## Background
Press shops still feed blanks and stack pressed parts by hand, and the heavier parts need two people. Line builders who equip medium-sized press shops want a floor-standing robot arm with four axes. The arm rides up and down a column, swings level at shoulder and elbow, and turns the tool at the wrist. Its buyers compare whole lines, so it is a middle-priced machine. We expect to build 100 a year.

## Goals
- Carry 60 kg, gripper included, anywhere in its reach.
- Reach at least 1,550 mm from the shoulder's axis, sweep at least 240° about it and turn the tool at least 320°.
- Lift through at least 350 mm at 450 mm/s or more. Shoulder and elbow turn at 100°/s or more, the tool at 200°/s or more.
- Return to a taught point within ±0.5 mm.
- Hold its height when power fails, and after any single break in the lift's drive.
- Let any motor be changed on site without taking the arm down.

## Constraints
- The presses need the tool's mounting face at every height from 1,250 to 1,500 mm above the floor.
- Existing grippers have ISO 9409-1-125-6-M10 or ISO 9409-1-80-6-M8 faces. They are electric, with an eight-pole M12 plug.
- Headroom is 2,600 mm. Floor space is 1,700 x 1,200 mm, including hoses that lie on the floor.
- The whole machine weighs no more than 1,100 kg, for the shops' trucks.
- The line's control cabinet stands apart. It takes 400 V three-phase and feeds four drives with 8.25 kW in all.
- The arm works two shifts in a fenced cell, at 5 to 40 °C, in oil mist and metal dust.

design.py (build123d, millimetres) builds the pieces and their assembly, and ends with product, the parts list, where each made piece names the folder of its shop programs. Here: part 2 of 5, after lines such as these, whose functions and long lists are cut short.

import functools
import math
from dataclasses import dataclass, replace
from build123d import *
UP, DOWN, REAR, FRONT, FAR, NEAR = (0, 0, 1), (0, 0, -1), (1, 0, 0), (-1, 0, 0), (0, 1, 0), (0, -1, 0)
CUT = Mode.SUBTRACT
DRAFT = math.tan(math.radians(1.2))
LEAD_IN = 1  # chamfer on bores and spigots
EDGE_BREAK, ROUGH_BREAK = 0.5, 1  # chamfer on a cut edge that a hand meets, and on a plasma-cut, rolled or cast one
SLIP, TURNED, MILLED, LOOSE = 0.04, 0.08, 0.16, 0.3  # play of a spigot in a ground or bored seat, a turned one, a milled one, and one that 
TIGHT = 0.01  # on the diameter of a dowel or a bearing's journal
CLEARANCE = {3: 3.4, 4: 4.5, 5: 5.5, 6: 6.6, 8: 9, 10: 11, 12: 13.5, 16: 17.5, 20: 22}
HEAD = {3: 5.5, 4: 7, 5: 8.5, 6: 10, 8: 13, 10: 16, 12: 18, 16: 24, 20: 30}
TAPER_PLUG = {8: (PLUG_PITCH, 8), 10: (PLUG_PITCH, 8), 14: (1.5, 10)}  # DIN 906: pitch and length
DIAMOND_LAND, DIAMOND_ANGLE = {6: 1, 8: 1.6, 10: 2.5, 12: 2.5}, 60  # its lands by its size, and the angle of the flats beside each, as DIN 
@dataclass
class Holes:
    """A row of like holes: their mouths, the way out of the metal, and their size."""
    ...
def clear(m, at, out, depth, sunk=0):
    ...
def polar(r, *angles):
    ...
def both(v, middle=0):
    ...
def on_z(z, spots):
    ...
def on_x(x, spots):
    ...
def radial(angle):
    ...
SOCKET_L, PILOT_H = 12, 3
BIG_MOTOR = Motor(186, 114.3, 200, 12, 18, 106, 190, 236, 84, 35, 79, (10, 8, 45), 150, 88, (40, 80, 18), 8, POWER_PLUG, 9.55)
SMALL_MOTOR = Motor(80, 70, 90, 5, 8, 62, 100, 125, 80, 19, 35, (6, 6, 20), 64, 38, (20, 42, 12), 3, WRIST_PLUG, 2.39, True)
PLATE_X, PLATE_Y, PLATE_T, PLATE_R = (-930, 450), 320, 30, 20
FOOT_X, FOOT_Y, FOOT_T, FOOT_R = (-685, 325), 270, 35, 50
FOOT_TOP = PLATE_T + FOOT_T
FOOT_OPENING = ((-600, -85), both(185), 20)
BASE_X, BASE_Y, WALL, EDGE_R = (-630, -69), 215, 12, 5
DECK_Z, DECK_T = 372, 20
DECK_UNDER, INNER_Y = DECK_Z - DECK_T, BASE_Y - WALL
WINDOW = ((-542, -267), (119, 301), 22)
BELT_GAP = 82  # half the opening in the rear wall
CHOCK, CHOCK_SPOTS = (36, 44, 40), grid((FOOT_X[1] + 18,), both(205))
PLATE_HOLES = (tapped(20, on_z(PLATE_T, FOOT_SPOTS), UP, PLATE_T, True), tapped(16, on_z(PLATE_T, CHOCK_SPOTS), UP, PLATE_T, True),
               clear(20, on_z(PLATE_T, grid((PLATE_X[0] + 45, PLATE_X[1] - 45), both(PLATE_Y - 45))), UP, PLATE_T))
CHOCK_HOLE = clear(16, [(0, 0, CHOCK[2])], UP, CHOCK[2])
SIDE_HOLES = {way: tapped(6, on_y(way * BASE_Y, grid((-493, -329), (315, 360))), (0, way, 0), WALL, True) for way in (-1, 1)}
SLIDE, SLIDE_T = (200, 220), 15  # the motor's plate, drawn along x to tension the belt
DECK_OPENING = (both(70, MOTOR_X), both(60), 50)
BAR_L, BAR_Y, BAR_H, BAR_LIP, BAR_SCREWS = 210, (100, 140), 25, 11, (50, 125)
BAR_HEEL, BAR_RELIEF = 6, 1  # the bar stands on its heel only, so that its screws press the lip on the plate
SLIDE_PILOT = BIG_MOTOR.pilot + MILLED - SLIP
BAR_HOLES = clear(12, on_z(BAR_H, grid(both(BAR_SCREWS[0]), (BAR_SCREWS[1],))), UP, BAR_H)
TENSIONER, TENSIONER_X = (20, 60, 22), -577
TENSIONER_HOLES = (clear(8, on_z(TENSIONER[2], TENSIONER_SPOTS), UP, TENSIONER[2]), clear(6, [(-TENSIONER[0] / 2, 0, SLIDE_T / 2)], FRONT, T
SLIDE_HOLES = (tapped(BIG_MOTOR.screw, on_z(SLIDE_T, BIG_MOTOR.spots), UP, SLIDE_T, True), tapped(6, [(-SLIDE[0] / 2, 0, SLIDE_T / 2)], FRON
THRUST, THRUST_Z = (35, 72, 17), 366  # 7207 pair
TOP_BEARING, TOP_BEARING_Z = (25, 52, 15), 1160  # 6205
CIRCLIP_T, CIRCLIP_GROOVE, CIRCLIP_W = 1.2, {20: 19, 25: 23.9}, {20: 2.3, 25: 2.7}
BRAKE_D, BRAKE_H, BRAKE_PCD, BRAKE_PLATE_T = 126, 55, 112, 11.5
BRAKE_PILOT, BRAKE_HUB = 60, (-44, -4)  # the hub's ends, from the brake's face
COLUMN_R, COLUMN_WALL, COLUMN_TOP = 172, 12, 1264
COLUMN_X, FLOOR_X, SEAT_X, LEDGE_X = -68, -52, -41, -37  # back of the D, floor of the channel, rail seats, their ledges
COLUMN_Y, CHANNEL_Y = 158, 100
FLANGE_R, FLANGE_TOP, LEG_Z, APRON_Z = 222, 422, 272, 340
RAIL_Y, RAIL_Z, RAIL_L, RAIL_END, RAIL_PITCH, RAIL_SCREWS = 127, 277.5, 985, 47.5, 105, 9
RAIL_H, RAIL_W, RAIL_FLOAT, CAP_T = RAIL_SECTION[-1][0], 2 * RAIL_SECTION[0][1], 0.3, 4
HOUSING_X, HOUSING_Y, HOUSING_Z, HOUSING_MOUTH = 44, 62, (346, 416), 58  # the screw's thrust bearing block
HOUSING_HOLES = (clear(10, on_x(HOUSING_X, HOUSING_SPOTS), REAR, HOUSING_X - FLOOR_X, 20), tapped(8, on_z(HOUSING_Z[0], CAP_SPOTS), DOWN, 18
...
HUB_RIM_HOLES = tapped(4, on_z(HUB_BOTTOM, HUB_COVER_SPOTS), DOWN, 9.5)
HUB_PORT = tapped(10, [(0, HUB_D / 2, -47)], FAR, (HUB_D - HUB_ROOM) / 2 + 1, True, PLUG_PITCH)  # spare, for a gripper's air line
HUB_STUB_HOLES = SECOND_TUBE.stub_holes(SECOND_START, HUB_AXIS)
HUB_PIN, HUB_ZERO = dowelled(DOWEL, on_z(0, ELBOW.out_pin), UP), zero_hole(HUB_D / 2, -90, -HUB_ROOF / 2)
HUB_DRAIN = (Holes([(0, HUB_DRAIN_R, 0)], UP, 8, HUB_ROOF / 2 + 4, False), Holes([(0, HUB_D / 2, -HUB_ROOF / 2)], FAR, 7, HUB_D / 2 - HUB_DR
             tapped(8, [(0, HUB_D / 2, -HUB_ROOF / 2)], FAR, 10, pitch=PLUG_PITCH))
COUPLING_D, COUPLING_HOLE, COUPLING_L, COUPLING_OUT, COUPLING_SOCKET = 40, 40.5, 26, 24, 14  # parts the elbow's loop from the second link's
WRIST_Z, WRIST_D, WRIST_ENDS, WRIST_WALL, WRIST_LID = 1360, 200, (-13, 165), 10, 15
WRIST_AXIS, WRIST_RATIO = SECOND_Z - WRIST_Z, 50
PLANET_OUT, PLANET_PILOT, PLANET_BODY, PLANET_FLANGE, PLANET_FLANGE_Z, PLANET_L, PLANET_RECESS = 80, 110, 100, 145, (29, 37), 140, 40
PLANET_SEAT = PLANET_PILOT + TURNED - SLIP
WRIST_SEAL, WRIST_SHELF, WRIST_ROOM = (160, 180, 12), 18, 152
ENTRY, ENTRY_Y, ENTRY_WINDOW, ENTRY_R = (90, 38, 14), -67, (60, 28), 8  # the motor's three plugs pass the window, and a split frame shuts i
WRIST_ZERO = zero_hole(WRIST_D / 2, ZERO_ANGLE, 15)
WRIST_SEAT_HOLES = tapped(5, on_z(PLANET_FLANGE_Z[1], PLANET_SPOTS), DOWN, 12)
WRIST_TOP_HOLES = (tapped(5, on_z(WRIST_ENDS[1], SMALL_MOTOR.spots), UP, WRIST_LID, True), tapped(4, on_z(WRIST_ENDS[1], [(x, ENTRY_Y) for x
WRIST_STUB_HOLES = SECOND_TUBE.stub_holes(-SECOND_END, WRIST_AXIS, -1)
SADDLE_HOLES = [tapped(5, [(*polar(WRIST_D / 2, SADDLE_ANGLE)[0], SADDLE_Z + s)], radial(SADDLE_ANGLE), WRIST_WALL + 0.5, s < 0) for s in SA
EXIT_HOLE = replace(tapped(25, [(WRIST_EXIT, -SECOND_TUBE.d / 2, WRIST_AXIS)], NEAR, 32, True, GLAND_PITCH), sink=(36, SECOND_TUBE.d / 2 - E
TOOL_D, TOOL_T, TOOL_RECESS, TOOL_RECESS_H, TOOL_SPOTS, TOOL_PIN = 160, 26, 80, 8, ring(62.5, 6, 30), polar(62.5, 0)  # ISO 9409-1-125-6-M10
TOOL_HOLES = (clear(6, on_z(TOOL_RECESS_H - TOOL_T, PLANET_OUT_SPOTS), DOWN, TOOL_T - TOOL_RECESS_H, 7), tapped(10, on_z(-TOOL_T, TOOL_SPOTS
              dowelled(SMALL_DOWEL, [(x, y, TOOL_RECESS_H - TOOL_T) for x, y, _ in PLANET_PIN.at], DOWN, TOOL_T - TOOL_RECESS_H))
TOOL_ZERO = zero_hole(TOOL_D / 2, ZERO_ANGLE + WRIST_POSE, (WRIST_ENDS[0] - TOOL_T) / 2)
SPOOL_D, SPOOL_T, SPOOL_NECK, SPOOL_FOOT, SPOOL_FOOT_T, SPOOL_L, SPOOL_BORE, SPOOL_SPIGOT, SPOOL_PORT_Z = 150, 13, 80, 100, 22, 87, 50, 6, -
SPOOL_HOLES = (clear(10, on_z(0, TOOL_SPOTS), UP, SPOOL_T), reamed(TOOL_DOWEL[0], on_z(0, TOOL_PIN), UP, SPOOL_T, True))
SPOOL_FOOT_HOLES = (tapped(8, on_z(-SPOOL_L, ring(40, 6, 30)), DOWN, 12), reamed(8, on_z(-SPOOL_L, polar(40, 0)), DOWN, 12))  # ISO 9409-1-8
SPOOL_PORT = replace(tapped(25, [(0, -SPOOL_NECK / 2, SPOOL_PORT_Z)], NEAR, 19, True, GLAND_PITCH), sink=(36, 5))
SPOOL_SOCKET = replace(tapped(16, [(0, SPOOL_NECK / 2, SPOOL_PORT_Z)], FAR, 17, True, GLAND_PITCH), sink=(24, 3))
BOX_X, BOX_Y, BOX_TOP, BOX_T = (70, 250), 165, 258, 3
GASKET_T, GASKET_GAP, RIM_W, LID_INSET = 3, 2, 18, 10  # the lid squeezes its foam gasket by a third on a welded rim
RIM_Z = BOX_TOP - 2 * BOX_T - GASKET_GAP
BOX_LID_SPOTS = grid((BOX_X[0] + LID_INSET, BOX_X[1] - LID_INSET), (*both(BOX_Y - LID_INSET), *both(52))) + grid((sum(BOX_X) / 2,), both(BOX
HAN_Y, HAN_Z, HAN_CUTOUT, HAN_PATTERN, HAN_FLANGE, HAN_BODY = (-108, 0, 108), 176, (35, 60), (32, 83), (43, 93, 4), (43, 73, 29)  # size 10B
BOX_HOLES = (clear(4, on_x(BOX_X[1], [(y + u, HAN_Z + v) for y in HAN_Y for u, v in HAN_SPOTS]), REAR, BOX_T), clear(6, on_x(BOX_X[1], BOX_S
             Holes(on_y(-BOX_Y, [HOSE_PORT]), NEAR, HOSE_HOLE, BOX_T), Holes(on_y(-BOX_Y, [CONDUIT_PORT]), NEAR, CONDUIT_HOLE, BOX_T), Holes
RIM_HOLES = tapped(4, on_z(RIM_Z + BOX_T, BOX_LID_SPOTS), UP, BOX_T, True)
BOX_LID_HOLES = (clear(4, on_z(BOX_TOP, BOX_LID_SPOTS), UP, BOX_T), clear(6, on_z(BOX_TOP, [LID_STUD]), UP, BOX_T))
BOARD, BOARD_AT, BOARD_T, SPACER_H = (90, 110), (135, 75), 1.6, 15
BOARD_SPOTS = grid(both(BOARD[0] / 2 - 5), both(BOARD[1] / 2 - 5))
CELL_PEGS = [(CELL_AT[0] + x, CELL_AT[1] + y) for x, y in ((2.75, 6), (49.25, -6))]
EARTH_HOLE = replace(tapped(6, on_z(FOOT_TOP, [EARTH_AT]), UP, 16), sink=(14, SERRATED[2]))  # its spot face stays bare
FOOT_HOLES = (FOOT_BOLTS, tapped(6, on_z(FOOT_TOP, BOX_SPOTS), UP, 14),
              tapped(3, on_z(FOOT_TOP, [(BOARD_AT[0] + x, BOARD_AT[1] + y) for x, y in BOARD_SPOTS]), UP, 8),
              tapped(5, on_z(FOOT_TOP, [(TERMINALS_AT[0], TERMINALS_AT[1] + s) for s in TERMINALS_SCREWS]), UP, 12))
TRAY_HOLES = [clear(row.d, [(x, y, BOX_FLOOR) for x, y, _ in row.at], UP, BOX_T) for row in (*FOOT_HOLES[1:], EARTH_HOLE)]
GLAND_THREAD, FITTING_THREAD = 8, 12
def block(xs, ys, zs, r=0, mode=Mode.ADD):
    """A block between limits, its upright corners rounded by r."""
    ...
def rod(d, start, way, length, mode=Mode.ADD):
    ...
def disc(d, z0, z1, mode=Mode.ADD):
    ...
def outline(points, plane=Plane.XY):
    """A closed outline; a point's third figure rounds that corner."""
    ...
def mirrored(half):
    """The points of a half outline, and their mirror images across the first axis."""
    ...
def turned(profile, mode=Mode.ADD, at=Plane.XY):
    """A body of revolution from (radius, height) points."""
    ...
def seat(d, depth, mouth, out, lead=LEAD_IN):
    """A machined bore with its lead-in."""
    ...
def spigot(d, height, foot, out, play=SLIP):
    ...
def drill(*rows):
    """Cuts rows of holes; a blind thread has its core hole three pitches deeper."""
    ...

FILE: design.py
def break_mouths(*rows):
    """Chamfers the mouths of rows of holes, or of their counterbores."""
    for row in rows:
        for p in row.at:
            seat(row.sink[0] or row.d, 2 * EDGE_BREAK, p, row.out, EDGE_BREAK)


def keyway(shaft, key, z0, z1):
    """The groove of a hub on the +x side, DIN 6885."""
    block((0, shaft / 2 + key_proud(key) + 0.3), both(key[0] / 2), (z0, z1), mode=CUT)


def key_proud(key):
    return {8: 3, 7: 3, 6: 2.5}[key[1]]


def key_seat(shaft, key, z):
    with BuildSketch(Plane.YZ.offset(shaft / 2 + key_proud(key) - key[1])) as slot:
        with Locations((0, z)):
            SlotOverall(key[2], key[0] - 2 * TIGHT, rotation=90)  # P9
    extrude(slot.sketch, key[1], mode=CUT)


def sector(r0, r1, a0, a1, z0, z1, mode=Mode.ADD):
    section = outline([(r0, z0), (r1, z0), (r1, z1), (r0, z1)], Plane.XZ.rotated((0, 0, a0)))
    revolve(section, Axis.Z, a1 - a0, mode=mode)


def folded(points, t, plane):
    """The section of a sheet folded along its outer points, inner radius t."""
    ways = [(Vector(*b) - Vector(*a)).normalized() for a, b in zip(points, points[1:])]
    side = math.copysign(t, ways[0].cross(ways[1]).Z)
    normals = [Vector(-w.Y, w.X) * side for w in ways]
    inner = [Vector(*p) + n for p, n in zip(points, [normals[0], *((a + b) / (1 + a.dot(b) / t ** 2) for a, b in zip(normals, normals[1:])), normals[-1]])]
    corners = range(1, len(points) - 1)
    return outline([(*p, 2 * t) if k in corners else p for k, p in enumerate(points)] + [(p.X, p.Y, t) if k in corners else (p.X, p.Y) for k, p in enumerate(inner)][::-1], plane)


def gear_outline(module, teeth, z, turn=0):
    """Involute teeth of 20 degrees, a tooth on +x before the turn."""
    pitch_r, alpha = module * teeth / 2, math.radians(20)
    base, tip, root = pitch_r * math.cos(alpha), pitch_r + module, pitch_r - 1.25 * module
    involute = lambda r: math.tan(a := math.acos(min(base / r, 1))) - a
    half = lambda r: math.degrees((math.pi * module / 2 - BACKLASH) / (2 * pitch_r) + involute(pitch_r) - involute(r))
    radii = (max(base, root + 0.3 * module), pitch_r, tip)
    with BuildSketch(Plane.XY.offset(z)) as sketch:
        with BuildLine():
            for k in range(teeth):
                a, step = turn + 360 * k / teeth, 360 / teeth
                rise, fall = ([polar(r, a + way * half(r))[0] for r in radii] for way in (-1, 1))
                foot = half(radii[0]) + math.degrees(0.1 * module / root)
                ThreePointArc(*rise)
                Line(rise[-1], fall[-1])
                ThreePointArc(*fall)
                Polyline(fall[0], *polar(root, a + foot, a + step - foot), *polar(radii[0], a + step - half(radii[0])))
        make_face()
    return sketch.sketch


# ================================================================ base
def make_floor_plate():
    with BuildPart() as plate:
        block(PLATE_X, both(PLATE_Y), (0, PLATE_T), PLATE_R)
        chamfer(plate.edges().group_by(Axis.Z)[-1], ROUGH_BREAK)
        drill(*PLATE_HOLES)
        break_mouths(PLATE_HOLES[2])
    return plate.part


def make_chock():
    with BuildPart() as chock:
        block(both(CHOCK[0] / 2), both(CHOCK[1] / 2), (0, CHOCK[2]), 4)
        drill(CHOCK_HOLE)
    return chock.part


def make_foot():
    with BuildPart() as foot:
        block(FOOT_X, both(FOOT_Y), (PLATE_T, FOOT_TOP), FOOT_R)
        fillet(foot.edges().group_by(Axis.Z)[-1], EDGE_R)
        block(*FOOT_OPENING[:2], (PLATE_T, FOOT_TOP), FOOT_OPENING[2], CUT)
        drill(*FOOT_HOLES, EARTH_HOLE)
    return foot.part


def side_wall(way):
    with BuildPart() as wall:
        block(BASE_X, sorted((way * INNER_Y, way * BASE_Y)), (FOOT_TOP, DECK_Z))
        outer = wall.faces().sort_by(Axis((0, 0, 0), (0, way, 0)))[-1]
        fillet(outer.edges().sort_by(Axis.Z)[1:], EDGE_R)
        drill(SIDE_HOLES[way])
    return wall.part


def make_near_wall():
    with BuildPart() as wall:
        add(side_wall(-1))
        with BuildSketch(Plane.XZ):
            with Locations((sum(WINDOW[0]) / 2, sum(WINDOW[1]) / 2)):
                RectangleRounded(WINDOW[0][1] - WINDOW[0][0], WINDOW[1][1] - WINDOW[1][0], WINDOW[2])
        extrude(amount=BASE_Y, mode=CUT)
        chamfer(wall.edges(Select.LAST).filter_by(Plane.XZ), EDGE_BREAK)
    return wall.part


def make_far_wall():
    return side_wall(1)


def make_front_wall():
    with BuildPart() as wall:
        block((0, WALL), both(INNER_Y), (FOOT_TOP, DECK_UNDER))
    return wall.part


def make_rear_wall():
    with BuildPart() as wall:
        block((-WALL, 0), (0, INNER_Y - BELT_GAP), (FOOT_TOP, DECK_UNDER))
    return wall.part


def make_deck():
    with BuildPart() as deck:
        block(BASE_X, both(INNER_Y), (DECK_UNDER, DECK_Z))
        chamfer(deck.edges().filter_by(Axis.Y).group_by(Axis.Z)[-1], EDGE_BREAK)
        block(*DECK_OPENING[:2], (DECK_UNDER, DECK_Z), DECK_OPENING[2], CUT)
        drill(*DECK_HOLES, DECK_GUARD_HOLES)
    return deck.part


def make_motor_plate():
    with BuildPart() as plate:
        block(both(SLIDE[0] / 2), both(SLIDE[1] / 2), (0, SLIDE_T), 5)
        seat(SLIDE_PILOT, SLIDE_T, (0, 0, SLIDE_T), UP)
        drill(*SLIDE_HOLES)
    return plate.part


def make_clamp_bar():
    with BuildPart() as bar:
        block(both(BAR_L / 2), BAR_Y, (0, BAR_H))
        block(both(BAR_L / 2), (BAR_Y[0], BAR_Y[0] + BAR_LIP), (0, SLIDE_T), mode=CUT)
        block(both(BAR_L / 2), (BAR_Y[0], BAR_Y[1] - BAR_HEEL), (0, BAR_RELIEF), mode=CUT)
        drill(BAR_HOLES)
    return bar.part


def make_tensioner():
    with BuildPart() as lug:
        block(both(TENSIONER[0] / 2), both(TENSIONER[1] / 2), (0, TENSIONER[2]), 2)
        drill(*TENSIONER_HOLES)
    return lug.part


# ================================================================ column
def column_core(z0, z1):
    with BuildPart() as core:
        with BuildSketch(Plane.XY.offset(z0)) as section:
            Circle(COLUMN_R - COLUMN_WALL)
            with Locations((COLUMN_X, 0)):
                Rectangle(COLUMN_R, 2 * COLUMN_R, align=(Align.MAX, Align.CENTER), mode=Mode.INTERSECT)
            fillet(section.vertices().group_by(Axis.X)[-1], 5)
        extrude(amount=z1 - z0)
    return core.part


def column_body(stock=0):
    """The column's outside, drawn along x from the back of its D; stock lies on the faces that are machined."""
    slope, under = DRAFT * (LEDGE_X - COLUMN_X), DECK_Z - stock
    with BuildPart() as body:
        disc(2 * COLUMN_R, DECK_Z, COLUMN_TOP)
        disc(2 * FLANGE_R, DECK_Z - 2 * stock, FLANGE_TOP)
        reach = FLANGE_R + COLUMN_X
        side = [(COLUMN_X, under - bool(stock) * DRAFT * reach), (-FLANGE_R, under), (-FLANGE_R, FLANGE_TOP - DRAFT * reach), (-COLUMN_R, COLUMN_TOP - DRAFT * (COLUMN_R + COLUMN_X)), (COLUMN_X, COLUMN_TOP)]
        extrude(outline([*side[:2], (-FLANGE_R, COLUMN_TOP - DRAFT * reach), side[-1]], Plane.XZ), FLANGE_R, both=True, mode=Mode.INTERSECT)
        with BuildPart(mode=CUT):  # the flange's top falls away from the parting
            extrude(outline([(COLUMN_X, FLANGE_TOP), side[2], (-FLANGE_R, FLANGE_TOP)], Plane.XZ), FLANGE_R, both=True)
            disc(2 * COLUMN_R, DECK_Z, COLUMN_TOP, CUT)
        fillet([e for e in body.edges().filter_by_position(Axis.Z, FLANGE_TOP - 5, FLANGE_TOP) if abs(math.hypot((e @ 0.5).X, (e @ 0.5).Y) - COLUMN_R) < 0.1], 5)
        with BuildPart():  # the back, with the rail pads and the two legs
            half = [(COLUMN_X, COLUMN_Y), (LEDGE_X, COLUMN_Y - slope), (LEDGE_X, CHANNEL_Y - stock), (FLOOR_X + stock, CHANNEL_Y - stock * 1.2, stock)]
            extrude(outline(mirrored(half), Plane.XY.offset(LEG_Z - 2 * stock)), COLUMN_TOP - LEG_Z + 2 * stock)
            ends = [(COLUMN_X, LEG_Z - stock - bool(stock) * slope), (LEDGE_X, LEG_Z - stock), (LEDGE_X, COLUMN_TOP - slope), (COLUMN_X, COLUMN_TOP)]
            extrude(outline(ends, Plane.XZ), COLUMN_Y, both=True, mode=Mode.INTERSECT)
            arches = [outline(mirrored([(0, BELT_GAP + s), (APRON_Z + s, BELT_GAP + s, 10)]), Plane((x, 0, 0), x_dir=UP, z_dir=REAR)) for x, s in ((COLUMN_X, 0), (LEDGE_X, slope))]
            loft(arches, mode=CUT)
    return body.part


def make_column():
    with BuildPart() as column:
        add(column_body())
        add(column_core(DECK_Z, COLUMN_TOP), mode=CUT)
        block((SEAT_X, LEDGE_X), (-RAIL_Y - RAIL_W / 2, RAIL_Y + RAIL_W / 2 + RAIL_FLOAT), (LEG_Z, COLUMN_TOP), mode=CUT)  # the near rail is the reference
        drill(*COLUMN_FACE_HOLES, CHANNEL_PINS, *COLUMN_FOOT_HOLES, *COLUMN_SIDE_HOLES)
    return column.part


def make_thrust_block():
    with BuildPart() as housing:
        block((FLOOR_X, HOUSING_X), both(HOUSING_Y), HOUSING_Z, 2)
        seat(THRUST[1], THRUST_Z + 2 * THRUST[2] - HOUSING_Z[0], (0, 0, HOUSING_Z[0]), DOWN)
        disc(HOUSING_MOUTH, *HOUSING_Z, CUT)
        drill(*HOUSING_HOLES, HOUSING_PINS)
    return housing.part


def make_thrust_cap():
    with BuildPart() as cap:
        block(both(HOUSING_X), both(HOUSING_Y), (THRUST_CAP_Z, THRUST_CAP_TOP), 2)
        spigot(THRUST[1], THRUST_Z - THRUST_CAP_TOP, (0, 0, THRUST_CAP_TOP), UP, MILLED)
        disc(THRUST_CAP_BORE, THRUST_CAP_Z, THRUST_Z, CUT)
        drill(THRUST_CAP_HOLES)
    return cap.part


def make_top_block():
    with BuildPart() as housing:
        block((FLOOR_X, TOP_BLOCK_X), both(TOP_BLOCK_Y), TOP_BLOCK_Z, 2)
        seat(TOP_BEARING[1], TOP_BLOCK_Z[1] - TOP_BLOCK_Z[0], (0, 0, TOP_BLOCK_Z[1]), UP)
        drill(TOP_BLOCK_HOLES, TOP_BLOCK_PINS, ENCODER_SEAT_HOLES)
    return housing.part


def make_nut_bracket():
    with BuildPart() as bracket:
        block(BRACKET_X, both(BRACKET_Y), BRACKET_Z, 2)
        block((BRACKET_X[0], DOG_X), (DOG_Y, BRACKET_Y), BRACKET_Z, mode=CUT)
        seat(NUT_D, BRACKET_SEAT, (0, 0, BRACKET_Z[0]), DOWN)
        disc(NUT_D + 2, BRACKET_Z[0] + BRACKET_SEAT, BRACKET_Z[1], CUT)
        drill(*BRACKET_HOLES, BRACKET_PINS)
    return bracket.part


def make_striker():
    with BuildPart() as striker:
        half = [(STRIKER_X[0], STRIKER_Y, 4), (STRIKER_WING, STRIKER_Y, 4), (STRIKER_WING, BRACKET_Y, 4), (STRIKER_X[1], BRACKET_Y, 4)]
        extrude(outline(mirrored(half)), STRIKER_T, dir=UP)
        disc(STRIKER_GAP, 0, STRIKER_T, CUT)
        drill(STRIKER_HOLES)
    return striker.part


def make_stop_block():
    with BuildPart() as stop:
        block((0, STOP[0]), both(STOP[1] / 2), (-STOP[2], 0))
        drill(*STOP_HOLES)
    return stop.part


def make_brake_plate():
    with BuildPart() as plate:
        block((COLUMN_X + 1, SEAT_X), both(BRAKE_PLATE_Y), (BRAKE_PLATE_Z, LEG_Z), 3)
        extrude(outline(mirrored([(COLUMN_X + 1, BRAKE_PAD), (SHROUD_FACET - 2, BRAKE_PAD), (BRAKE_PAD - 1, SHROUD_FACET - 1)]), Plane.XY.offset(BRAKE_PLATE_Z)), BRAKE_PLATE_T, dir=UP)
        seat(BRAKE_PILOT, BRAKE_PLATE_T, (0, 0, BRAKE_PLATE_Z), DOWN)
        drill(*BRAKE_PLATE_HOLES, BRAKE_PLATE_PINS, *BRAKE_EDGE_HOLES)
    return plate.part


def make_belt_guard():
    (x0, x1), (ears, reach), t = TROUGH_X, TROUGH_FLANGE, GUARD_T
    side, rim = x0 + GUARD_CORNER, DECK_UNDER - GUARD_CORNER
    with BuildPart() as guard:
        extrude(folded([(-GUARD_Y, rim), (-GUARD_Y, TROUGH_Z), (GUARD_Y, TROUGH_Z), (GUARD_Y, rim)], t, Plane.YZ.offset(side)), x1 - side, dir=REAR)
        extrude(folded([(side, TROUGH_Z), (x0, TROUGH_Z), (x0, rim)], t, Plane.XZ), GUARD_Y - GUARD_CORNER, both=True)
        for way in (-1, 1):
            extrude(folded([(way * BRAKE_PAD, rim), (way * BRAKE_PAD, DECK_UNDER), (way * reach, DECK_UNDER)], t, Plane.YZ.offset(ears[0])), ears[1] - ears[0], dir=REAR)
        drill(TROUGH_HOLES)
    return guard.part


def make_pulley_guard():
    (_, neck), (tip, _), t, rim = *SHROUD_LIP, GUARD_T, SHROUD_TOP - GUARD_CORNER
    with BuildPart() as guard:
        extrude(folded(mirrored([(SHROUD_X, GUARD_Y), (SHROUD_FACET, GUARD_Y), (GUARD_Y, SHROUD_FACET)]), t, Plane.XY.offset(BRAKE_PLATE_Z)), rim - BRAKE_PLATE_Z, dir=UP)
        extrude(folded([(GUARD_Y, rim), (GUARD_Y, SHROUD_TOP), (tip, SHROUD_TOP)], t, Plane.XZ), neck, both=True)
        extrude(outline(mirrored(SHROUD_LIP), Plane.XY.offset(SHROUD_TOP)), t, dir=DOWN)
        block((SHROUD_X, SHROUD_NOTCH[0]), both(GUARD_Y), (BRAKE_PLATE_Z, SHROUD_NOTCH[1]), mode=CUT)
        drill(*SHROUD_HOLES)
    return guard.part


# ================================================================ carriage and barrel
def carriage_body(stock=0):
    """The carriage's outside, drawn along +x from the tips of its skirts."""
    x0, x1 = CARRIAGE_X
    lean = lambda x: DRAFT * (x - x0)
    top = lambda x: SHELF_Z[1] + stock + bool(stock) * DRAFT * (SHELF_R - x)
    with BuildPart() as body:
        half = [(x0, CARRIAGE_Y), (x1, CARRIAGE_Y - lean(x1), 6), (x1, RIDGE_Y[0], 6), (RIDGE_X, RIDGE_Y[1], 8)]
        extrude(outline(mirrored(half), Plane.XY.offset(CARRIAGE_Z)), top(x0) - CARRIAGE_Z)
        with BuildSketch(Plane.XY.offset(SHELF_Z[0])):
            Circle(SHELF_R)
            Polygon(*mirrored([(x0, SHELF_R + lean(0)), (0, SHELF_R)]), align=None)
            split(bisect_by=Plane.YZ.offset(x0))
        extrude(amount=top(x0) - SHELF_Z[0])
        side = [(x0, CARRIAGE_Z), (SHELF_R + 1, CARRIAGE_Z + lean(SHELF_R + 1)), (SHELF_R + 1, top(SHELF_R + 1)), (x0, top(x0))]
        extrude(outline(side, Plane.XZ), 2 * SHELF_R, both=True, mode=Mode.INTERSECT)
        with BuildPart(mode=CUT):  # the shelf thins toward its rim
            extrude(outline([(x0, SHELF_Z[0]), (SHELF_R, SHELF_Z[0]), (SHELF_R, SHELF_Z[0] + lean(SHELF_R))], Plane.XZ), 2 * SHELF_R, both=True)
            extrude(outline(mirrored(half), Plane.XY.offset(CARRIAGE_Z)), top(x0) - CARRIAGE_Z, mode=CUT)
        with BuildPart():  # the gusset, blended into the ridge
            rib = [(RIDGE_X - 2, GUSSET_T), (RIDGE_X, GUSSET_T), (RIDGE_X, GUSSET_T / 2, 6), (GUSSET_X, GUSSET_T / 2 - DRAFT * (GUSSET_X - RIDGE_X))]
            under = SHELF_Z[0] + lean(GUSSET_X) + 1
            extrude(outline(mirrored(rib), Plane.XY.offset(GUSSET_Z)), under - GUSSET_Z, dir=UP)
            extrude(outline([(RIDGE_X, GUSSET_Z), (GUSSET_X, under), (RIDGE_X, under)], Plane.XZ), GUSSET_T, both=True, mode=Mode.INTERSECT)
    return body.part


def carriage_core(z0, z1, x0=CARRIAGE_X[0]):
    face, ledge, edge = BLOCK_FACE - CAST_STOCK, BLOCK_FACE - DATUM_H, BLOCK_SEAT_Y[1] - CAST_STOCK
    with BuildPart() as core:
        half = [(x0, SKIRT_Y), (ledge, SKIRT_Y - 1, 3), (ledge, edge, 2), (face, edge - 4, 2), (face, HOLLOW_Y[0], 4), (HOLLOW_X, HOLLOW_Y[1], 5)]
        extrude(outline(mirrored(half), Plane.XY.offset(z0)), z1 - z0)
        block((BRACKET_X[1] - CAST_STOCK, HOLLOW_X), both(BRACKET_Y - 4), BRACKET_Z, mode=CUT)  # the nut bracket's pad
    return core.part


def make_carriage():
    with BuildPart() as carriage:
        add(carriage_body())
        chamfer(carriage.edges().group_by(Axis.Z)[-1], ROUGH_BREAK)
        add(carriage_core(CARRIAGE_Z, SHELF_Z[1]), mode=CUT)
        for seat_y in BLOCK_SEATS:
            block((0, BLOCK_FACE), seat_y, (CARRIAGE_Z, SHELF_Z[1]), mode=CUT)
        block((BLOCK_FACE, BRACKET_X[1]), both(BRACKET_Y), BRACKET_Z, mode=CUT)
        drill(*CARRIAGE_HOLES, PAD_PINS, SHELF_HOLES, SHELF_PIN_HOLES, *SKIRT_HOLES, *SKIRT_TAPS)
        break_mouths(*CARRIAGE_HOLES[:2], *SKIRT_HOLES, *SKIRT_TAPS)
    return carriage.part


def collar_outline(z=0):
    horn = BARREL_R - SHELL_T - WELD_GAP
    with BuildSketch(Plane.XY.offset(z)) as plan:
        with BuildLine():
            ThreePointArc(*polar(COLLAR_R, -APRON_ANGLE, 0, APRON_ANGLE))
            ThreePointArc(*polar(SHELF_R, -COLLAR_END, 0, COLLAR_END))
            for side in (-1, 1):
                Polyline(*polar(COLLAR_R, side * APRON_ANGLE), *polar(horn - HORN_W, side * HORN_ANGLE), *polar(horn, side * HORN_ANGLE))
                ThreePointArc(*polar(horn, side * HORN_ANGLE, side * (HORN_ANGLE + COLLAR_END) / 2, side * COLLAR_END))
                Line(*polar(horn, side * COLLAR_END), *polar(SHELF_R, side * COLLAR_END))
        make_face()
    return plan.sketch


def make_barrel_collar():
    under = COLLAR_T - COLLAR_PLATE
    with BuildPart() as collar:
        extrude(collar_outline(under), COLLAR_PLATE, dir=UP)
        chamfer(collar.edges().group_by(Axis.Z)[-1].sort_by(SortBy.LENGTH)[-1], EDGE_BREAK)
        chamfer(collar.edges().group_by(Axis.Z)[0].sort_by(SortBy.LENGTH)[-1], EDGE_BREAK - under)
        block((COLLAR_FACED, SHELF_R), both(SHELF_R), (under, 0), mode=CUT)
        drill(COLLAR_HOLES, COLLAR_PIN_HOLES)
    return collar.part


def make_barrel_shell():
    with BuildPart() as shell:
        disc(2 * BARREL_R, SKIRT_Z, SHELL_Z[1])
        disc(2 * (BARREL_R - SHELL_T), SKIRT_Z, SHELL_Z[1], CUT)
        chamfer(shell.edges().group_by(Axis.Z)[0], ROUGH_BREAK)
        sector(COLLAR_R, SHELF_R, -APRON_ANGLE, APRON_ANGLE, SKIRT_Z, SHELL_Z[0], CUT)
        with BuildSketch(Plane.XY.offset(SKIRT_Z)):  # the apron's sides are chamfered up to the collar
            with Locations(*polar(BARREL_R, *both(APRON_ANGLE))):
                RegularPolygon(ROUGH_BREAK, 4)
        extrude(amount=SHELF_Z[1] - SKIRT_Z, mode=CUT)
        drill(*SHELL_HOLES)
        break_mouths(*SHELL_HOLES)
    return shell.part


def make_barrel_crown():
    with BuildPart() as crown:
        disc(CROWN_D, 0, CROWN_T)
        chamfer(crown.edges().sort_by(Axis.Z)[0], EDGE_BREAK)
        seat(CROWN_BORE, CROWN_T, (0, 0, CROWN_T), UP)
        drill(CROWN_HOLES, CROWN_PIN_HOLE)
    return crown.part


def output_seat(joint, z):
    """The pilot and the O-ring groove for a reducer's output face, which lies at z, and the seat of the pinion's needle bearing."""
    seat(joint.carrier, PILOT_DEPTH, (0, 0, z + PILOT_DEPTH), UP)
    seat(NEEDLE[1], NEEDLE_SEAT, (0, 0, z), UP)
    r = joint.ring / 2 + CORD / 2
    turned([(r - GROOVE[0] / 2, z), (r + GROOVE[0] / 2, z), (r + GROOVE[0] / 2, z - GROOVE[1]), (r - GROOVE[0] / 2, z - GROOVE[1])], CUT)

def make_barrel_top():
    with BuildPart() as top:
        disc(CROWN_D, 0, TOP_T)
        fillet(top.edges().sort_by(Axis.Z)[-1], HOUSING_EDGE)
        spigot(CROWN_BORE, TOP_SPIGOT, (0, 0, 0), DOWN, LOOSE)
        output_seat(SHOULDER, TOP_T - PILOT_DEPTH)
        drill(*TOP_HOLES, *TOP_PINS, *TOP_DRAIN, TOP_ZERO)
        break_mouths(TOP_HOLES[0])
    return top.part


def make_rating_plate():
    with BuildPart() as plate:
        block((0, LABEL_T), LABEL_Y, LABEL_Z)
        fillet(plate.edges().filter_by(Axis.X), 2)
        drill(clear(3, on_x(LABEL_T, LABEL_SPOTS), REAR, LABEL_T))
    return plate.part


# ================================================================ arm
def housing_body(d, z0, z1, tube, reach, axis_z, blend=BLEND):
    """An upright drum with a link's stub blended into its side."""
    with BuildPart() as body:
        with Locations(Location((0, 0, z0), (0, 0, 180 * (reach > 0)))):
            Cylinder(d / 2, z1 - z0, align=(Align.CENTER, Align.CENTER, Align.MIN))
        rod(tube.d, (0, 0, axis_z), (math.copysign(1, reach), 0, 0), abs(reach))
        fillet([e for e in body.edges() if e.geom_type not in (GeomType.CIRCLE, GeomType.LINE)], blend)
    return body.part


def round_rim(part, z, r):
    fillet(part.edges().filter_by(GeomType.CIRCLE).filter_by_position(Axis.Z, z - 0.01, z + 0.01).sort_by(SortBy.RADIUS)[-1], r)


def joint_rooms(j, stock=0, past=0):
    """The hollows of a shoulder or elbow housing as (radius, height) profiles: the reducer's, and the motor's above the web."""
    recess, bore, room, lid = j.flange_d / 2 + 1 - stock, j.case / 2 - stock, j.d / 2 - HOUSING_WALL, j.top - HOUSING_LID
    lower = [(0, j.bottom - past), (recess, j.bottom - past), (recess, j.flange[1] - stock, stock), (bore, j.flange[1] - stock), (bore, j.web[0] - stock, stock), (0, j.web[0] - stock)]
    upper = [(0, j.web[1]), (room, j.web[1], 12), (room, lid, 6), (j.mouth / 2 - CAST_STOCK, lid), (j.mouth / 2 - CAST_STOCK, j.top + past), (0, j.top + past)]
    return lower, upper


def joint_housing(j, *top_holes):
    way, axis_z = math.copysign(1, j.stub), FIRST_Z - j.face
    with BuildPart() as housing:
        add(housing_body(j.d, j.bottom, j.top, j.tube, j.stub, axis_z))
        round_rim(housing, j.top, HOUSING_EDGE)
        for room in joint_rooms(j):
            turned(room, CUT)
        seat(j.case, j.web[0] - j.flange[1], (0, 0, j.flange[1]), DOWN)
        seat(j.seal[1], j.seal[2], (0, 0, j.web[0]), DOWN)
        disc(j.seal[0] + 8, *j.web, CUT)
        seat(j.mouth, HOUSING_LID, (0, 0, j.top), UP)
        seat(j.tube.spigot, SPIGOT_H + 1, (j.stub, 0, axis_z), (way, 0, 0))
        drill(j.seat_holes, j.case_pin, *top_holes, *j.stub_holes, j.grease_port, j.zero_hole)
    return housing.part


def make_shoulder_housing():
    return joint_housing(SHOULDER, SHOULDER_TOP_HOLES)


def make_elbow_housing():
    return joint_housing(ELBOW, ELBOW_TOP_HOLES, ELBOW_VENT)


def make_shoulder_lid():
    with BuildPart() as lid:
        disc(LID_D, 0, LID_T)
        chamfer(lid.edges().sort_by(Axis.Z)[-1], EDGE_BREAK)
        spigot(SHOULDER.mouth, SPIGOT_H, (0, 0, 0), DOWN, TURNED)
        disc(LID_BORE, -SPIGOT_H, LID_T, CUT)
        seat(BIG_MOTOR.pilot, SPIGOT_H + 1, (0, 0, LID_T), UP)
        block((-LID_D, -LID_FLAT), both(LID_D), (0, LID_T), mode=CUT)
        drill(*LID_HOLES)
    return lid.part


def make_motor_seat():
    with BuildPart() as plate:
        disc(SEAT_D, 0, SEAT_T)
        chamfer(plate.edges().sort_by(Axis.Z)[-1], EDGE_BREAK)
        spigot(BIG_MOTOR.pilot, SPIGOT_H, (0, 0, 0), DOWN, TURNED)
        disc(LID_BORE, -SPIGOT_H, SEAT_T, CUT)
        seat(BIG_MOTOR.pilot, PILOT_H + 1, (0, 0, SEAT_T), UP)
        drill(SEAT_HOLES)
    return plate.part


def pinion_nose(j):
    """The pinion's blank from its tip to its teeth: the journal, and the cone that leads the teeth in between the three gears."""
    journal, neck, tip = (NEEDLE[0] - NEEDLE_PLAY) / 2, j.module * (PINION_TEETH / 2 - 1.5), j.module * (PINION_TEETH / 2 + 1)
    return [(journal - LEAD_IN, PINION_TIP), (journal, PINION_TIP + 2 * LEAD_IN), (journal, TOOTH_START), (neck, TOOTH_START), (tip, TOOTH_START + tip - neck)]


def pinion_profile(j):
    """The pinion's blank from its teeth up: the hob's run-out, shank, seal land, hub."""
    (neck, _), (tip, _), land, hub = *pinion_nose(j)[-2:], j.seal[0] / 2, j.hub_d / 2
    z1, foot = GEAR_Z[1] + 1, j.shaft_end - 12
    return [(neck, z1), (neck, z1 + PINION_NECK), (tip, z1 + PINION_NECK), (tip, j.length - 8), (land, j.length), (land, foot), (hub - 1, foot), (hub, foot + 1), (hub, j.pinion_top - 1), (hub - 1, j.pinion_top)]


def pinion(j):
    m, (*journal, (neck, z0), (tip, _)), shank = j.motor, pinion_nose(j), pinion_profile(j)
    with BuildPart() as gear:
        extrude(gear_outline(j.module, PINION_TEETH, z0), shank[0][1] - z0)
        turned([(neck, z0), (tip + 1, z0), (tip + 1, z0 + tip + 1 - neck)], CUT)
        turned([(0, PINION_TIP), *journal, (0, z0)])
        turned([(0, shank[0][1]), *shank, (0, j.pinion_top)])
        seat(m.shaft, j.pinion_top - j.shaft_end, (0, 0, j.pinion_top), UP)  # its floor stops on the shaft's end
        disc(m.shaft + 8, j.shaft_end, j.shaft_end + CHIP_ROOM, CUT)
        keyway(m.shaft, m.key, j.shaft_end + CHIP_ROOM, j.pinion_top)
        drill(j.grub_hole)
    return gear.part


def make_shoulder_pinion():
    return pinion(SHOULDER)


def make_elbow_pinion():
    return pinion(ELBOW)


def tube_body(t, past=0):
    """A link's outside along z: flanges, necks with four ribs, and the full tube between them."""
    r, neck, back, rim = t.d / 2, t.neck / 2, TUBE_FLANGE + SEAT_PAD, TUBE_FLANGE - EDGE_BREAK  # the flange's cast chamfer runs on past the screws' seats
    half = [(r, -past), (r, rim), (r - SEAT_PAD - EDGE_BREAK, back), (neck, back + 1), (neck, t.pocket - 8, 10), (r, t.pocket, 3)]
    with BuildPart() as body:
        turned([(0, -past), *half, *((p[0], t.length - p[1], *p[2:]) for p in reversed(half)), (0, t.length + past)])
        with BuildPart():
            for z0, z1 in ((rim - 1, t.pocket + 4), (t.length - rim + 1, t.length - t.pocket - 4)):
                for a in range(45, 360, 90):
                    ends = [outline(mirrored([(0, w / 2 + 2 * DRAFT * r), (r + 1, w / 2 - 1)]), Plane.XY.offset(z).rotated((0, 0, a))) for z, w in zip((z0, z1), RIB)]
                    loft(ends)
            disc(t.d, 0, t.length, Mode.INTERSECT)
    return body.part


def tube_room(t, past=0):
    """The core's (radius, height) profile."""
    half = [(t.bore / 2, -past), (t.bore / 2, t.pocket - 4), (t.d / 2 - t.wall, t.pocket + 16)]
    return [(0, -past), *half, *((r, t.length - z) for r, z in reversed(half)), (0, t.length + past)]


def link_tube(t, *more_holes):
    with BuildPart() as tube:
        add(tube_body(t))
        spigot(t.spigot, SPIGOT_H, (0, 0, 0), DOWN, MILLED)
        spigot(t.spigot, SPIGOT_H, (0, 0, t.length), UP, MILLED)
        turned(tube_room(t, SPIGOT_H), CUT)
        for v0, v1, u in t.seat_cuts:
            with BuildSketch(*(Plane(Vector(radial(a)) * u, x_dir=radial(a + 90), z_dir=radial(a)) for a in range(0, 360, 90))):
                with Locations(*(((v0 + v1) / 2, z) for z in (TUBE_FLANGE + SEAT_CUTTER / 2, t.length - TUBE_FLANGE - SEAT_CUTTER / 2))):
                    SlotCenterToCenter(v1 - v0 - 1, SEAT_CUTTER)
            extrude(amount=t.d / 2, mode=CUT)
        drill(*t.holes(0), *t.holes(1), *more_holes)
    return tube.part


def make_first_tube():
    return link_tube(FIRST_TUBE, POST_HOLES)


def make_second_tube():
    return link_tube(SECOND_TUBE)


def hub_room(past=0):
    lip, mouth = HUB_BOTTOM + HUB_LIP, HUB_MOUTH / 2
    return [(0, HUB_BOTTOM - past), (mouth, HUB_BOTTOM - past), (mouth, lip), (HUB_ROOM / 2, lip + 5), (HUB_ROOM / 2, -HUB_ROOF, 5), (0, -HUB_ROOF)]


def make_elbow_hub():
    with BuildPart() as hub:
        add(housing_body(HUB_D, HUB_BOTTOM, PILOT_DEPTH, SECOND_TUBE, SECOND_START, HUB_AXIS, SMALL_BLEND))
        round_rim(hub, HUB_BOTTOM, HUB_EDGE)
        turned(hub_room(), CUT)
        rod(SECOND_TUBE.bore, (0, 0, HUB_AXIS), REAR, SECOND_START, CUT)
        output_seat(ELBOW, 0)
        seat(SECOND_TUBE.spigot, SPIGOT_H + 1, (SECOND_START, 0, HUB_AXIS), REAR)
        drill(HUB_BOLTS, HUB_PIN, HUB_RIM_HOLES, *HUB_STUB_HOLES, HUB_PORT, *HUB_DRAIN, HUB_ZERO)
    return hub.part


def make_hub_cover():
    with BuildPart() as cover:
        disc(HUB_COVER_D, -HUB_COVER_T, 0)
        disc(COUPLING_HOLE, -HUB_COVER_T, 0, CUT)
        drill(HUB_COVER_HOLES)
    return cover.part


def wrist_room(stock=0, past=0):
    (z0, z1), room, shelf, pilot = WRIST_ENDS, WRIST_D / 2 - WRIST_WALL, PLANET_FLANGE_Z[1], PLANET_PILOT / 2 - CAST_STOCK
    lower = WRIST_ROOM / 2 - stock
    return [(0, z0 - past), (lower, z0 - past), (lower, shelf - stock, stock), (pilot, shelf - stock), (pilot, shelf + WRIST_SHELF), (room, shelf + WRIST_SHELF, 8), (room, z1 - WRIST_LID, 6),
            (SMALL_MOTOR.pilot / 2 - CAST_STOCK, z1 - WRIST_LID), (SMALL_MOTOR.pilot / 2 - CAST_STOCK, z1 + past), (0, z1 + past)]


def wrist_passage(past=0):
    """The cables' way from the link into the room above the reducer's seat."""
    with BuildPart() as passage:
        rod(SECOND_TUBE.bore, (-PLANET_PILOT / 2, 0, WRIST_AXIS), FRONT, SECOND_END + past - PLANET_PILOT / 2)
        block((-WRIST_ROOM / 2 - 8, 0), both(WRIST_D / 2), (0, PLANET_FLANGE_Z[1] + WRIST_SHELF), mode=CUT)
    return passage.part


def make_wrist_housing():
    z0, z1 = WRIST_ENDS
    with BuildPart() as housing:
        add(housing_body(WRIST_D, z0, z1, SECOND_TUBE, -SECOND_END, WRIST_AXIS, SMALL_BLEND))
        round_rim(housing, z1, HOUSING_EDGE)
        turned(wrist_room(), CUT)
        add(wrist_passage(), mode=CUT)
        seat(WRIST_SEAL[1], WRIST_SEAL[2] + 2, (0, 0, z0), DOWN)
        seat(PLANET_SEAT, WRIST_SHELF, (0, 0, PLANET_FLANGE_Z[1]), DOWN)
        seat(SMALL_MOTOR.pilot, WRIST_LID, (0, 0, z1), UP)
        seat(SECOND_TUBE.spigot, SPIGOT_H + 1, (-SECOND_END, 0, WRIST_AXIS), FRONT)
        block(both(ENTRY_WINDOW[0] / 2), both(ENTRY_WINDOW[1] / 2, ENTRY_Y), (z1 - WRIST_LID, z1), ENTRY_R, CUT)
        drill(WRIST_SEAT_HOLES, *WRIST_TOP_HOLES, *WRIST_STUB_HOLES, *SADDLE_HOLES, EXIT_HOLE, WRIST_ZERO)
    return housing.part


def make_tool_flange():
    with BuildPart() as flange:
        disc(TOOL_D, -TOOL_T, 0)
        chamfer(flange.edges().filter_by(GeomType.CIRCLE), LEAD_IN)
        spigot(PLANET_RECESS, SPIGOT_H, (0, 0, 0), UP, TURNED)
        seat(TOOL_RECESS, TOOL_RECESS_H, (0, 0, -TOOL_T), DOWN)
        drill(*TOOL_HOLES, TOOL_ZERO)
    return flange.part


def make_tool_spool():
    neck, foot = SPOOL_NECK / 2, SPOOL_FOOT_T - SPOOL_L
    with BuildPart() as spool:
        turned([(0, 0), (SPOOL_D / 2 - 1, 0), (SPOOL_D / 2, -1), (SPOOL_D / 2, -SPOOL_T), (neck, -SPOOL_T), (neck, foot), (SPOOL_FOOT / 2, foot), (SPOOL_FOOT / 2, 1 - SPOOL_L), (SPOOL_FOOT / 2 - 1, -SPOOL_L), (0, -SPOOL_L)])
        spigot(TOOL_RECESS, SPOOL_SPIGOT, (0, 0, 0), UP, TURNED)
        seat(SPOOL_BORE, SPOOL_L + SPOOL_SPIGOT, (0, 0, -SPOOL_L), DOWN)
        drill(*SPOOL_HOLES, *SPOOL_FOOT_HOLES, SPOOL_PORT, SPOOL_SOCKET)
    return spool.part


def make_hose_arm():
    with BuildPart() as arm:
        extrude(folded([(0, HOSE_ARM_Z[0]), (0, HOSE_ARM_Z[1]), (-HOSE_ARM_L, HOSE_ARM_Z[1])], HOSE_ARM_T, Plane.XZ), HOSE_ARM_W / 2, both=True)
        fillet(arm.edges().filter_by(Axis.Z).group_by(Axis.X)[0], HOSE_ARM_NOSE)
        rod(HOSE_HOLE, (-HOSE_X, 0, 0), UP, HOSE_ARM_Z[1], CUT)
        drill(HOSE_ARM_HOLES)
    return arm.part


def make_canopy_post():
    with BuildPart() as post:
        disc(POST_D, 0, POST_H)
        chamfer(post.edges().filter_by(GeomType.CIRCLE), 0.5)
        disc(CLEARANCE[6], 0, POST_H, CUT)
    return post.part


def make_canopy():
    with BuildPart() as canopy:
        section = folded([(CANOPY_Y, 0), (-CANOPY_Y, 0), (-CANOPY_Y, CANOPY_H), (CANOPY_Y, CANOPY_H)], CANOPY_T, Plane.YZ.offset(CANOPY_X[0]))
        extrude(section, CANOPY_X[1] - CANOPY_X[0], dir=REAR)
        fillet(canopy.edges().filter_by(Axis.Z).group_by(Axis.Y)[-1], 10)
        drill(*CANOPY_HOLES)
    return canopy.part


# ================================================================ connector box
def make_connector_box():
    """Its sides and its back; the tray and the rim are welded to it all round."""
    x0, x1 = BOX_X
    with BuildPart() as box:
        extrude(folded([(x0, -BOX_Y), (x1, -BOX_Y), (x1, BOX_Y), (x0, BOX_Y)], BOX_T, Plane.XY.offset(FOOT_TOP)), RIM_Z - FOOT_TOP, dir=UP)
        for y in HAN_Y:
            block((x1 - BOX_T, x1), both(HAN_CUTOUT[0] / 2, y), both(HAN_CUTOUT[1] / 2, HAN_Z), mode=CUT)
        drill(*BOX_HOLES)
    return box.part


def make_box_tray():
    """The box's floor and front."""
    with BuildPart() as tray:
        extrude(folded([(BOX_X[0], RIM_Z), (BOX_X[0], FOOT_TOP), (BOX_X[1] - BOX_T, FOOT_TOP)], BOX_T, Plane.XZ), BOX_Y - BOX_T, both=True)
        fillet(tray.edges().filter_by(Axis.Z).group_by(Axis.X)[-1], BOX_T)
        drill(*TRAY_HOLES)
    return tray.part


def box_frame(z, t):
    block(BOX_X, both(BOX_Y), (z, z + t), 2 * BOX_T)
    block((BOX_X[0] + RIM_W, BOX_X[1] - RIM_W), both(BOX_Y - RIM_W), (z, z + t), 2 * BOX_T, CUT)


def make_box_rim():
    with BuildPart() as rim:
        box_frame(RIM_Z, BOX_T)
        drill(RIM_HOLES)
    return rim.part


def make_box_gasket():
    with BuildPart() as gasket:
        box_frame(RIM_Z + BOX_T, GASKET_T)
        drill(clear(4, on_z(RIM_Z + BOX_T + GASKET_T, BOX_LID_SPOTS), UP, GASKET_T))
    return gasket.part


def make_box_lid():
    with BuildPart() as lid:
        block(BOX_X, both(BOX_Y), (BOX_TOP - BOX_T, BOX_TOP), 2 * BOX_T)
        chamfer(lid.edges().group_by(Axis.Z)[-1], EDGE_BREAK)
        drill(*BOX_LID_HOLES)
    return lid.part


def make_battery_board():
    with BuildPart() as board:
        block(both(BOARD[0] / 2), both(BOARD[1] / 2), (0, BOARD_T))
        drill(Holes(on_z(BOARD_T, BOARD_SPOTS), UP, 3.2, BOARD_T), Holes(on_z(BOARD_T, CELL_PEGS), UP, 2.65, BOARD_T))
    return board.part


# ================================================================ bought: fasteners, bearings, seals
@functools.cache
def make_screw(name):
    """A screw by its standard's name, from the face under its head."""
    standard, size = name.split(" M")
    d, length = (int(v) for v in size.split("x"))
    head, high = {"ISO4762": (HEAD[d], d), "ISO7380": (1.9 * d, 0.55 * d), "ISO4026": (0, 0)}[standard]
    crown = {"ISO4762": [(head / 2, 0), (head / 2, 0.9 * d), (head / 2 - 0.1 * d, d)], "ISO7380": [(head / 2, 0), (head / 2, 0.08 * d), (0.33 * head, 0.42 * d), (0.2 * head, high)], "ISO4026": []}[standard]
    with BuildPart() as screw:
        turned([(0, -length), (d / 2 - 0.5, -length), (d / 2, 0.5 - length), (d / 2, 0), *crown, (0, high)])
        with BuildSketch(Plane.XY.offset(high)):
            RegularPolygon((0.46 if standard == "ISO4762" else 0.29) * d, 6)
        extrude(amount=-0.45 * d, mode=CUT)
    return screw.part


def make_dowel(d, length):
    with BuildPart() as pin:
        disc(d + TIGHT, 0, length)  # m6
        chamfer(pin.edges().filter_by(GeomType.CIRCLE), d / 10)
    return pin.part


@functools.cache
def make_diamond_pin(d, length):
    """Its round shank is pressed in; its head slips in, bears on two lands along y and is relieved along x."""
    shank, head, half, lead, lean = (d + TIGHT) / 2, (d - SLIP) / 2, length / 2, d / 10, math.tan(math.radians(DIAMOND_ANGLE / 2))
    apex = math.sqrt(head ** 2 - (DIAMOND_LAND[d] / 2) ** 2) + DIAMOND_LAND[d] / 2 / lean
    with BuildPart() as pin:
        turned([(0, 0), (shank - lead, 0), (shank, lead), (shank, half), (head, half), (head, length - 3 * lead), (head - lead, length), (0, length)])
        with BuildSketch(Plane.XY.offset(half)):
            Circle(d)
            Polygon((apex * lean, 0), (0, apex), (-apex * lean, 0), (0, -apex), align=None, mode=CUT)
        extrude(amount=half, mode=CUT)
    return pin.part


def make_key(key):
    """DIN 6885 A, lying on x = 0."""
    with BuildPart() as bar:
        with BuildSketch(Plane.YZ):
            SlotOverall(key[2], key[0], rotation=90)
        extrude(amount=key[1])
    return bar.part


def make_ring(bore, outside, width):
    with BuildPart() as band:
        disc(outside, 0, width)
        disc(bore, 0, width, CUT)
    return band.part


def race(bearing, play=0):
    r, w = bearing[0] / 2 + 0.16 * (bearing[1] - bearing[0]) + play, bearing[2]
    return [(r, 0), (r, 0.3 * w - play), (r + 3, 0.3 * w - play), (r + 3, 0.7 * w + play), (r, 0.7 * w + play), (r, w)]


def make_inner_ring(bearing):
    with BuildPart() as inner:
        turned([(bearing[0] / 2, 0), *race(bearing), (bearing[0] / 2, bearing[2])])
    return inner.part


def make_outer_ring(bearing):
    with BuildPart() as outer:
        turned([(bearing[1] / 2, 0), *race(bearing, 0.04), (bearing[1] / 2, bearing[2])])
    return outer.part


def make_circlip(shaft):
    with BuildPart() as clip:
        sector(CIRCLIP_GROOVE[shaft] / 2, CIRCLIP_GROOVE[shaft] / 2 + CIRCLIP_W[shaft], 12, 348, 0, CIRCLIP_T)
    return clip.part


def make_locknut(d, outside, width):
    with BuildPart() as nut:
        add(make_ring(d, outside, width))
        with PolarLocations(outside / 2, 4):
            Box(4, 5, 2 * width, mode=CUT)
    return nut.part


def make_lip_seal(shaft, outside, width):
    r, o, t = shaft / 2, outside / 2 + 0.15, (outside - shaft) / 10  # its rubber rim is 0.3 over the bore
    with BuildPart() as seal:
        turned([(o, 0), (o, width), (r + t / 2, width), (r + t / 2, 0.6 * width), (r - 0.7, 0.35 * width), (r + t / 2, 0.15 * width), (r + 1.5 * t, 0.15 * width), (r + 1.5 * t, width - 2), (o - t, width - 2), (o - t, 0)])
    return seal.part


def make_taper_plug(d):
    """DIN 906; its taper is left out."""
    with BuildPart() as plug:
        disc(d, -TAPER_PLUG[d][1], 0)
        with BuildSketch():
            RegularPolygon(d / 4, 6, major_radius=False)
        extrude(amount=-TAPER_PLUG[d][1] / 2, mode=CUT)
    return plug.part


def make_breather():
    with BuildPart() as breather:
        disc(ELBOW_VENT.d, -GLAND_THREAD, 0)
        hexagon(12, 0, 5)
        turned([(0, 5), (6, 5), (6, 9, 2), (0, 9)])
        disc(3, -GLAND_THREAD, 5, CUT)
    return breather.part


def make_o_ring(bore):
    with BuildPart() as cord:
        Torus(bore / 2 + CORD / 2, CORD / 2)
    return cord.part


def hexagon(across, z0, z1):
    with BuildSketch(Plane.XY.offset(z0)) as flats:
        RegularPolygon(across / 2, 6, major_radius=False)
    extrude(flats.sketch, z1 - z0)


# ================================================================ bought: servo motors
def motor_section(m, z, corner):
    """The frame's outline, with a channel over each fixing screw."""
    with BuildSketch(Plane.XY.offset(z)) as section:
        Rectangle(m.square, m.square)
        chamfer(section.vertices(), corner)
        with PolarLocations(m.pcd / 2 + m.square / 4, 4, 45):
            SlotCenterToCenter(m.square / 2, HEAD[m.screw] + 3, mode=CUT)
    return section.sketch


def make_motor_frame(m):
    with BuildPart() as frame:
        with BuildSketch() as flange:
            Rectangle(m.square, m.square)
            chamfer(flange.vertices(), 0.07 * m.square)
        extrude(amount=m.flange)
        extrude(motor_section(m, m.flange, 0.07 * m.square), m.frame - m.flange)
        if not m.boxed:
            with BuildSketch(Plane.XY.offset(m.flange + 4)):  # flutes
                with PolarLocations(m.square / 2, 4):
                    with Locations(*((0, k * 0.17 * m.square) for k in (-1, 0, 1))):
                        Rectangle(0.05 * m.square, 0.11 * m.square)
            extrude(amount=m.frame - m.flange - 8, mode=CUT)
        spigot(m.pilot, PILOT_H, (0, 0, 0), DOWN)
        disc(m.bearing[0] + 4, -PILOT_H, 2, CUT)
        disc(m.bearing[1], 2, m.frame, CUT)
        disc(m.stator_d, m.bearing[2] + 6, m.frame, CUT)
        drill(clear(m.screw, on_z(m.flange, m.spots), UP, m.flange), Holes(on_z(m.frame, m.tie_spots), UP, m.tie, 4 * m.tie))
    return frame.part


def make_motor_stator(m):
    z0, z1, r = m.bearing[2] + 8, m.frame - 2, m.rotor_d / 2 + 0.5
    with BuildPart() as stator:
        turned([(r + 4, z0), (m.stator_d / 2 - 4, z0), (m.stator_d / 2 - 4, z0 + 8), (m.stator_d / 2, z0 + 8), (m.stator_d / 2, z1 - 8), (m.stator_d / 2 - 4, z1 - 8),
                (m.stator_d / 2 - 4, z1), (r + 4, z1), (r + 4, z1 - 8), (r, z1 - 8), (r, z0 + 8), (r + 4, z0 + 8)])
    return stator.part


def brake_disc_z(m):
    return m.frame + m.bearing[2] + 6


def socket(foot, d):
    rod(d + 6, Vector(foot) + Vector(4, 0, 0), FRONT, 6)
    rod(d, foot, FRONT, SOCKET_L)


def make_motor_brake(m):
    with BuildPart() as brake:
        extrude(motor_section(m, m.frame, (0.07 if m.boxed else 0.16) * m.square), m.rear - m.frame)
        if not m.boxed:
            chamfer(brake.edges().group_by(Axis.Z)[-1], 0.02 * m.square)
        drill(Holes(on_z(m.frame, m.tie_spots), DOWN, HEAD[m.tie] + 5, 2 * m.tie if m.boxed else m.rear - m.frame))
        with BuildSketch(Plane.XY.offset(m.frame)):
            with PolarLocations(0.52 * m.square + 10, 4, 29):
                Rectangle(20, HEAD[m.tie] + 5)
        extrude(amount=2 * m.tie if m.boxed else m.rear - m.frame, mode=CUT)
        disc(m.bearing[1], m.frame, m.frame + m.bearing[2], CUT)
        disc(m.bearing[0] + 2, m.frame, m.rear, CUT)
        disc(m.stator_d - 8, brake_disc_z(m) - 0.3, brake_disc_z(m) + 5.3, CUT)
        for foot, d in m.sockets[:2]:
            socket(foot, d)
    return brake.part


def make_motor_encoder(m):
    with BuildPart() as encoder:
        if m.boxed:
            extrude(motor_section(m, m.rear, 0.07 * m.square), m.cap - m.rear)
        else:
            disc(m.cap_d, m.rear, m.cap)
            fillet(encoder.edges().sort_by(Axis.Z)[-1], 2)
        disc(m.cap_d - 24, m.rear, m.rear + 14, CUT)
        socket(*m.sockets[2])
    return encoder.part


def make_motor_rotor(m):
    journal, z0, z1, z2 = (m.bearing[0] - RUN) / 2, 2 + m.bearing[2] + 0.05, m.frame - 0.05, brake_disc_z(m)
    end = (m.shaft - SLIP) / 2
    with BuildPart() as rotor:
        turned([(0, -m.shaft_l), (end - 1, -m.shaft_l), (end, 1 - m.shaft_l), (end, -PILOT_H), (journal, -PILOT_H), (journal, z0), (journal + 3, z0), (journal + 3, z0 + 14),
                (m.rotor_d / 2, z0 + 14), (m.rotor_d / 2, z1 - 10), (journal + 3, z1 - 10), (journal + 3, z1), (journal, z1), (journal, z2), (m.stator_d / 2 - 6, z2), (m.stator_d / 2 - 6, z2 + 5),
                (journal, z2 + 5), (journal, m.rear + 6), (m.cap_d / 2 - 14, m.rear + 6), (m.cap_d / 2 - 14, m.rear + 8), (0, m.rear + 8)])
        key_seat(m.shaft, m.key, m.key_z)
    return rotor.part


def plug_outlet(d):
    """Where the lead leaves a right-angle plug."""
    return (1.0 * d + 10, 0, SOCKET_L + 0.5 * d + 4)
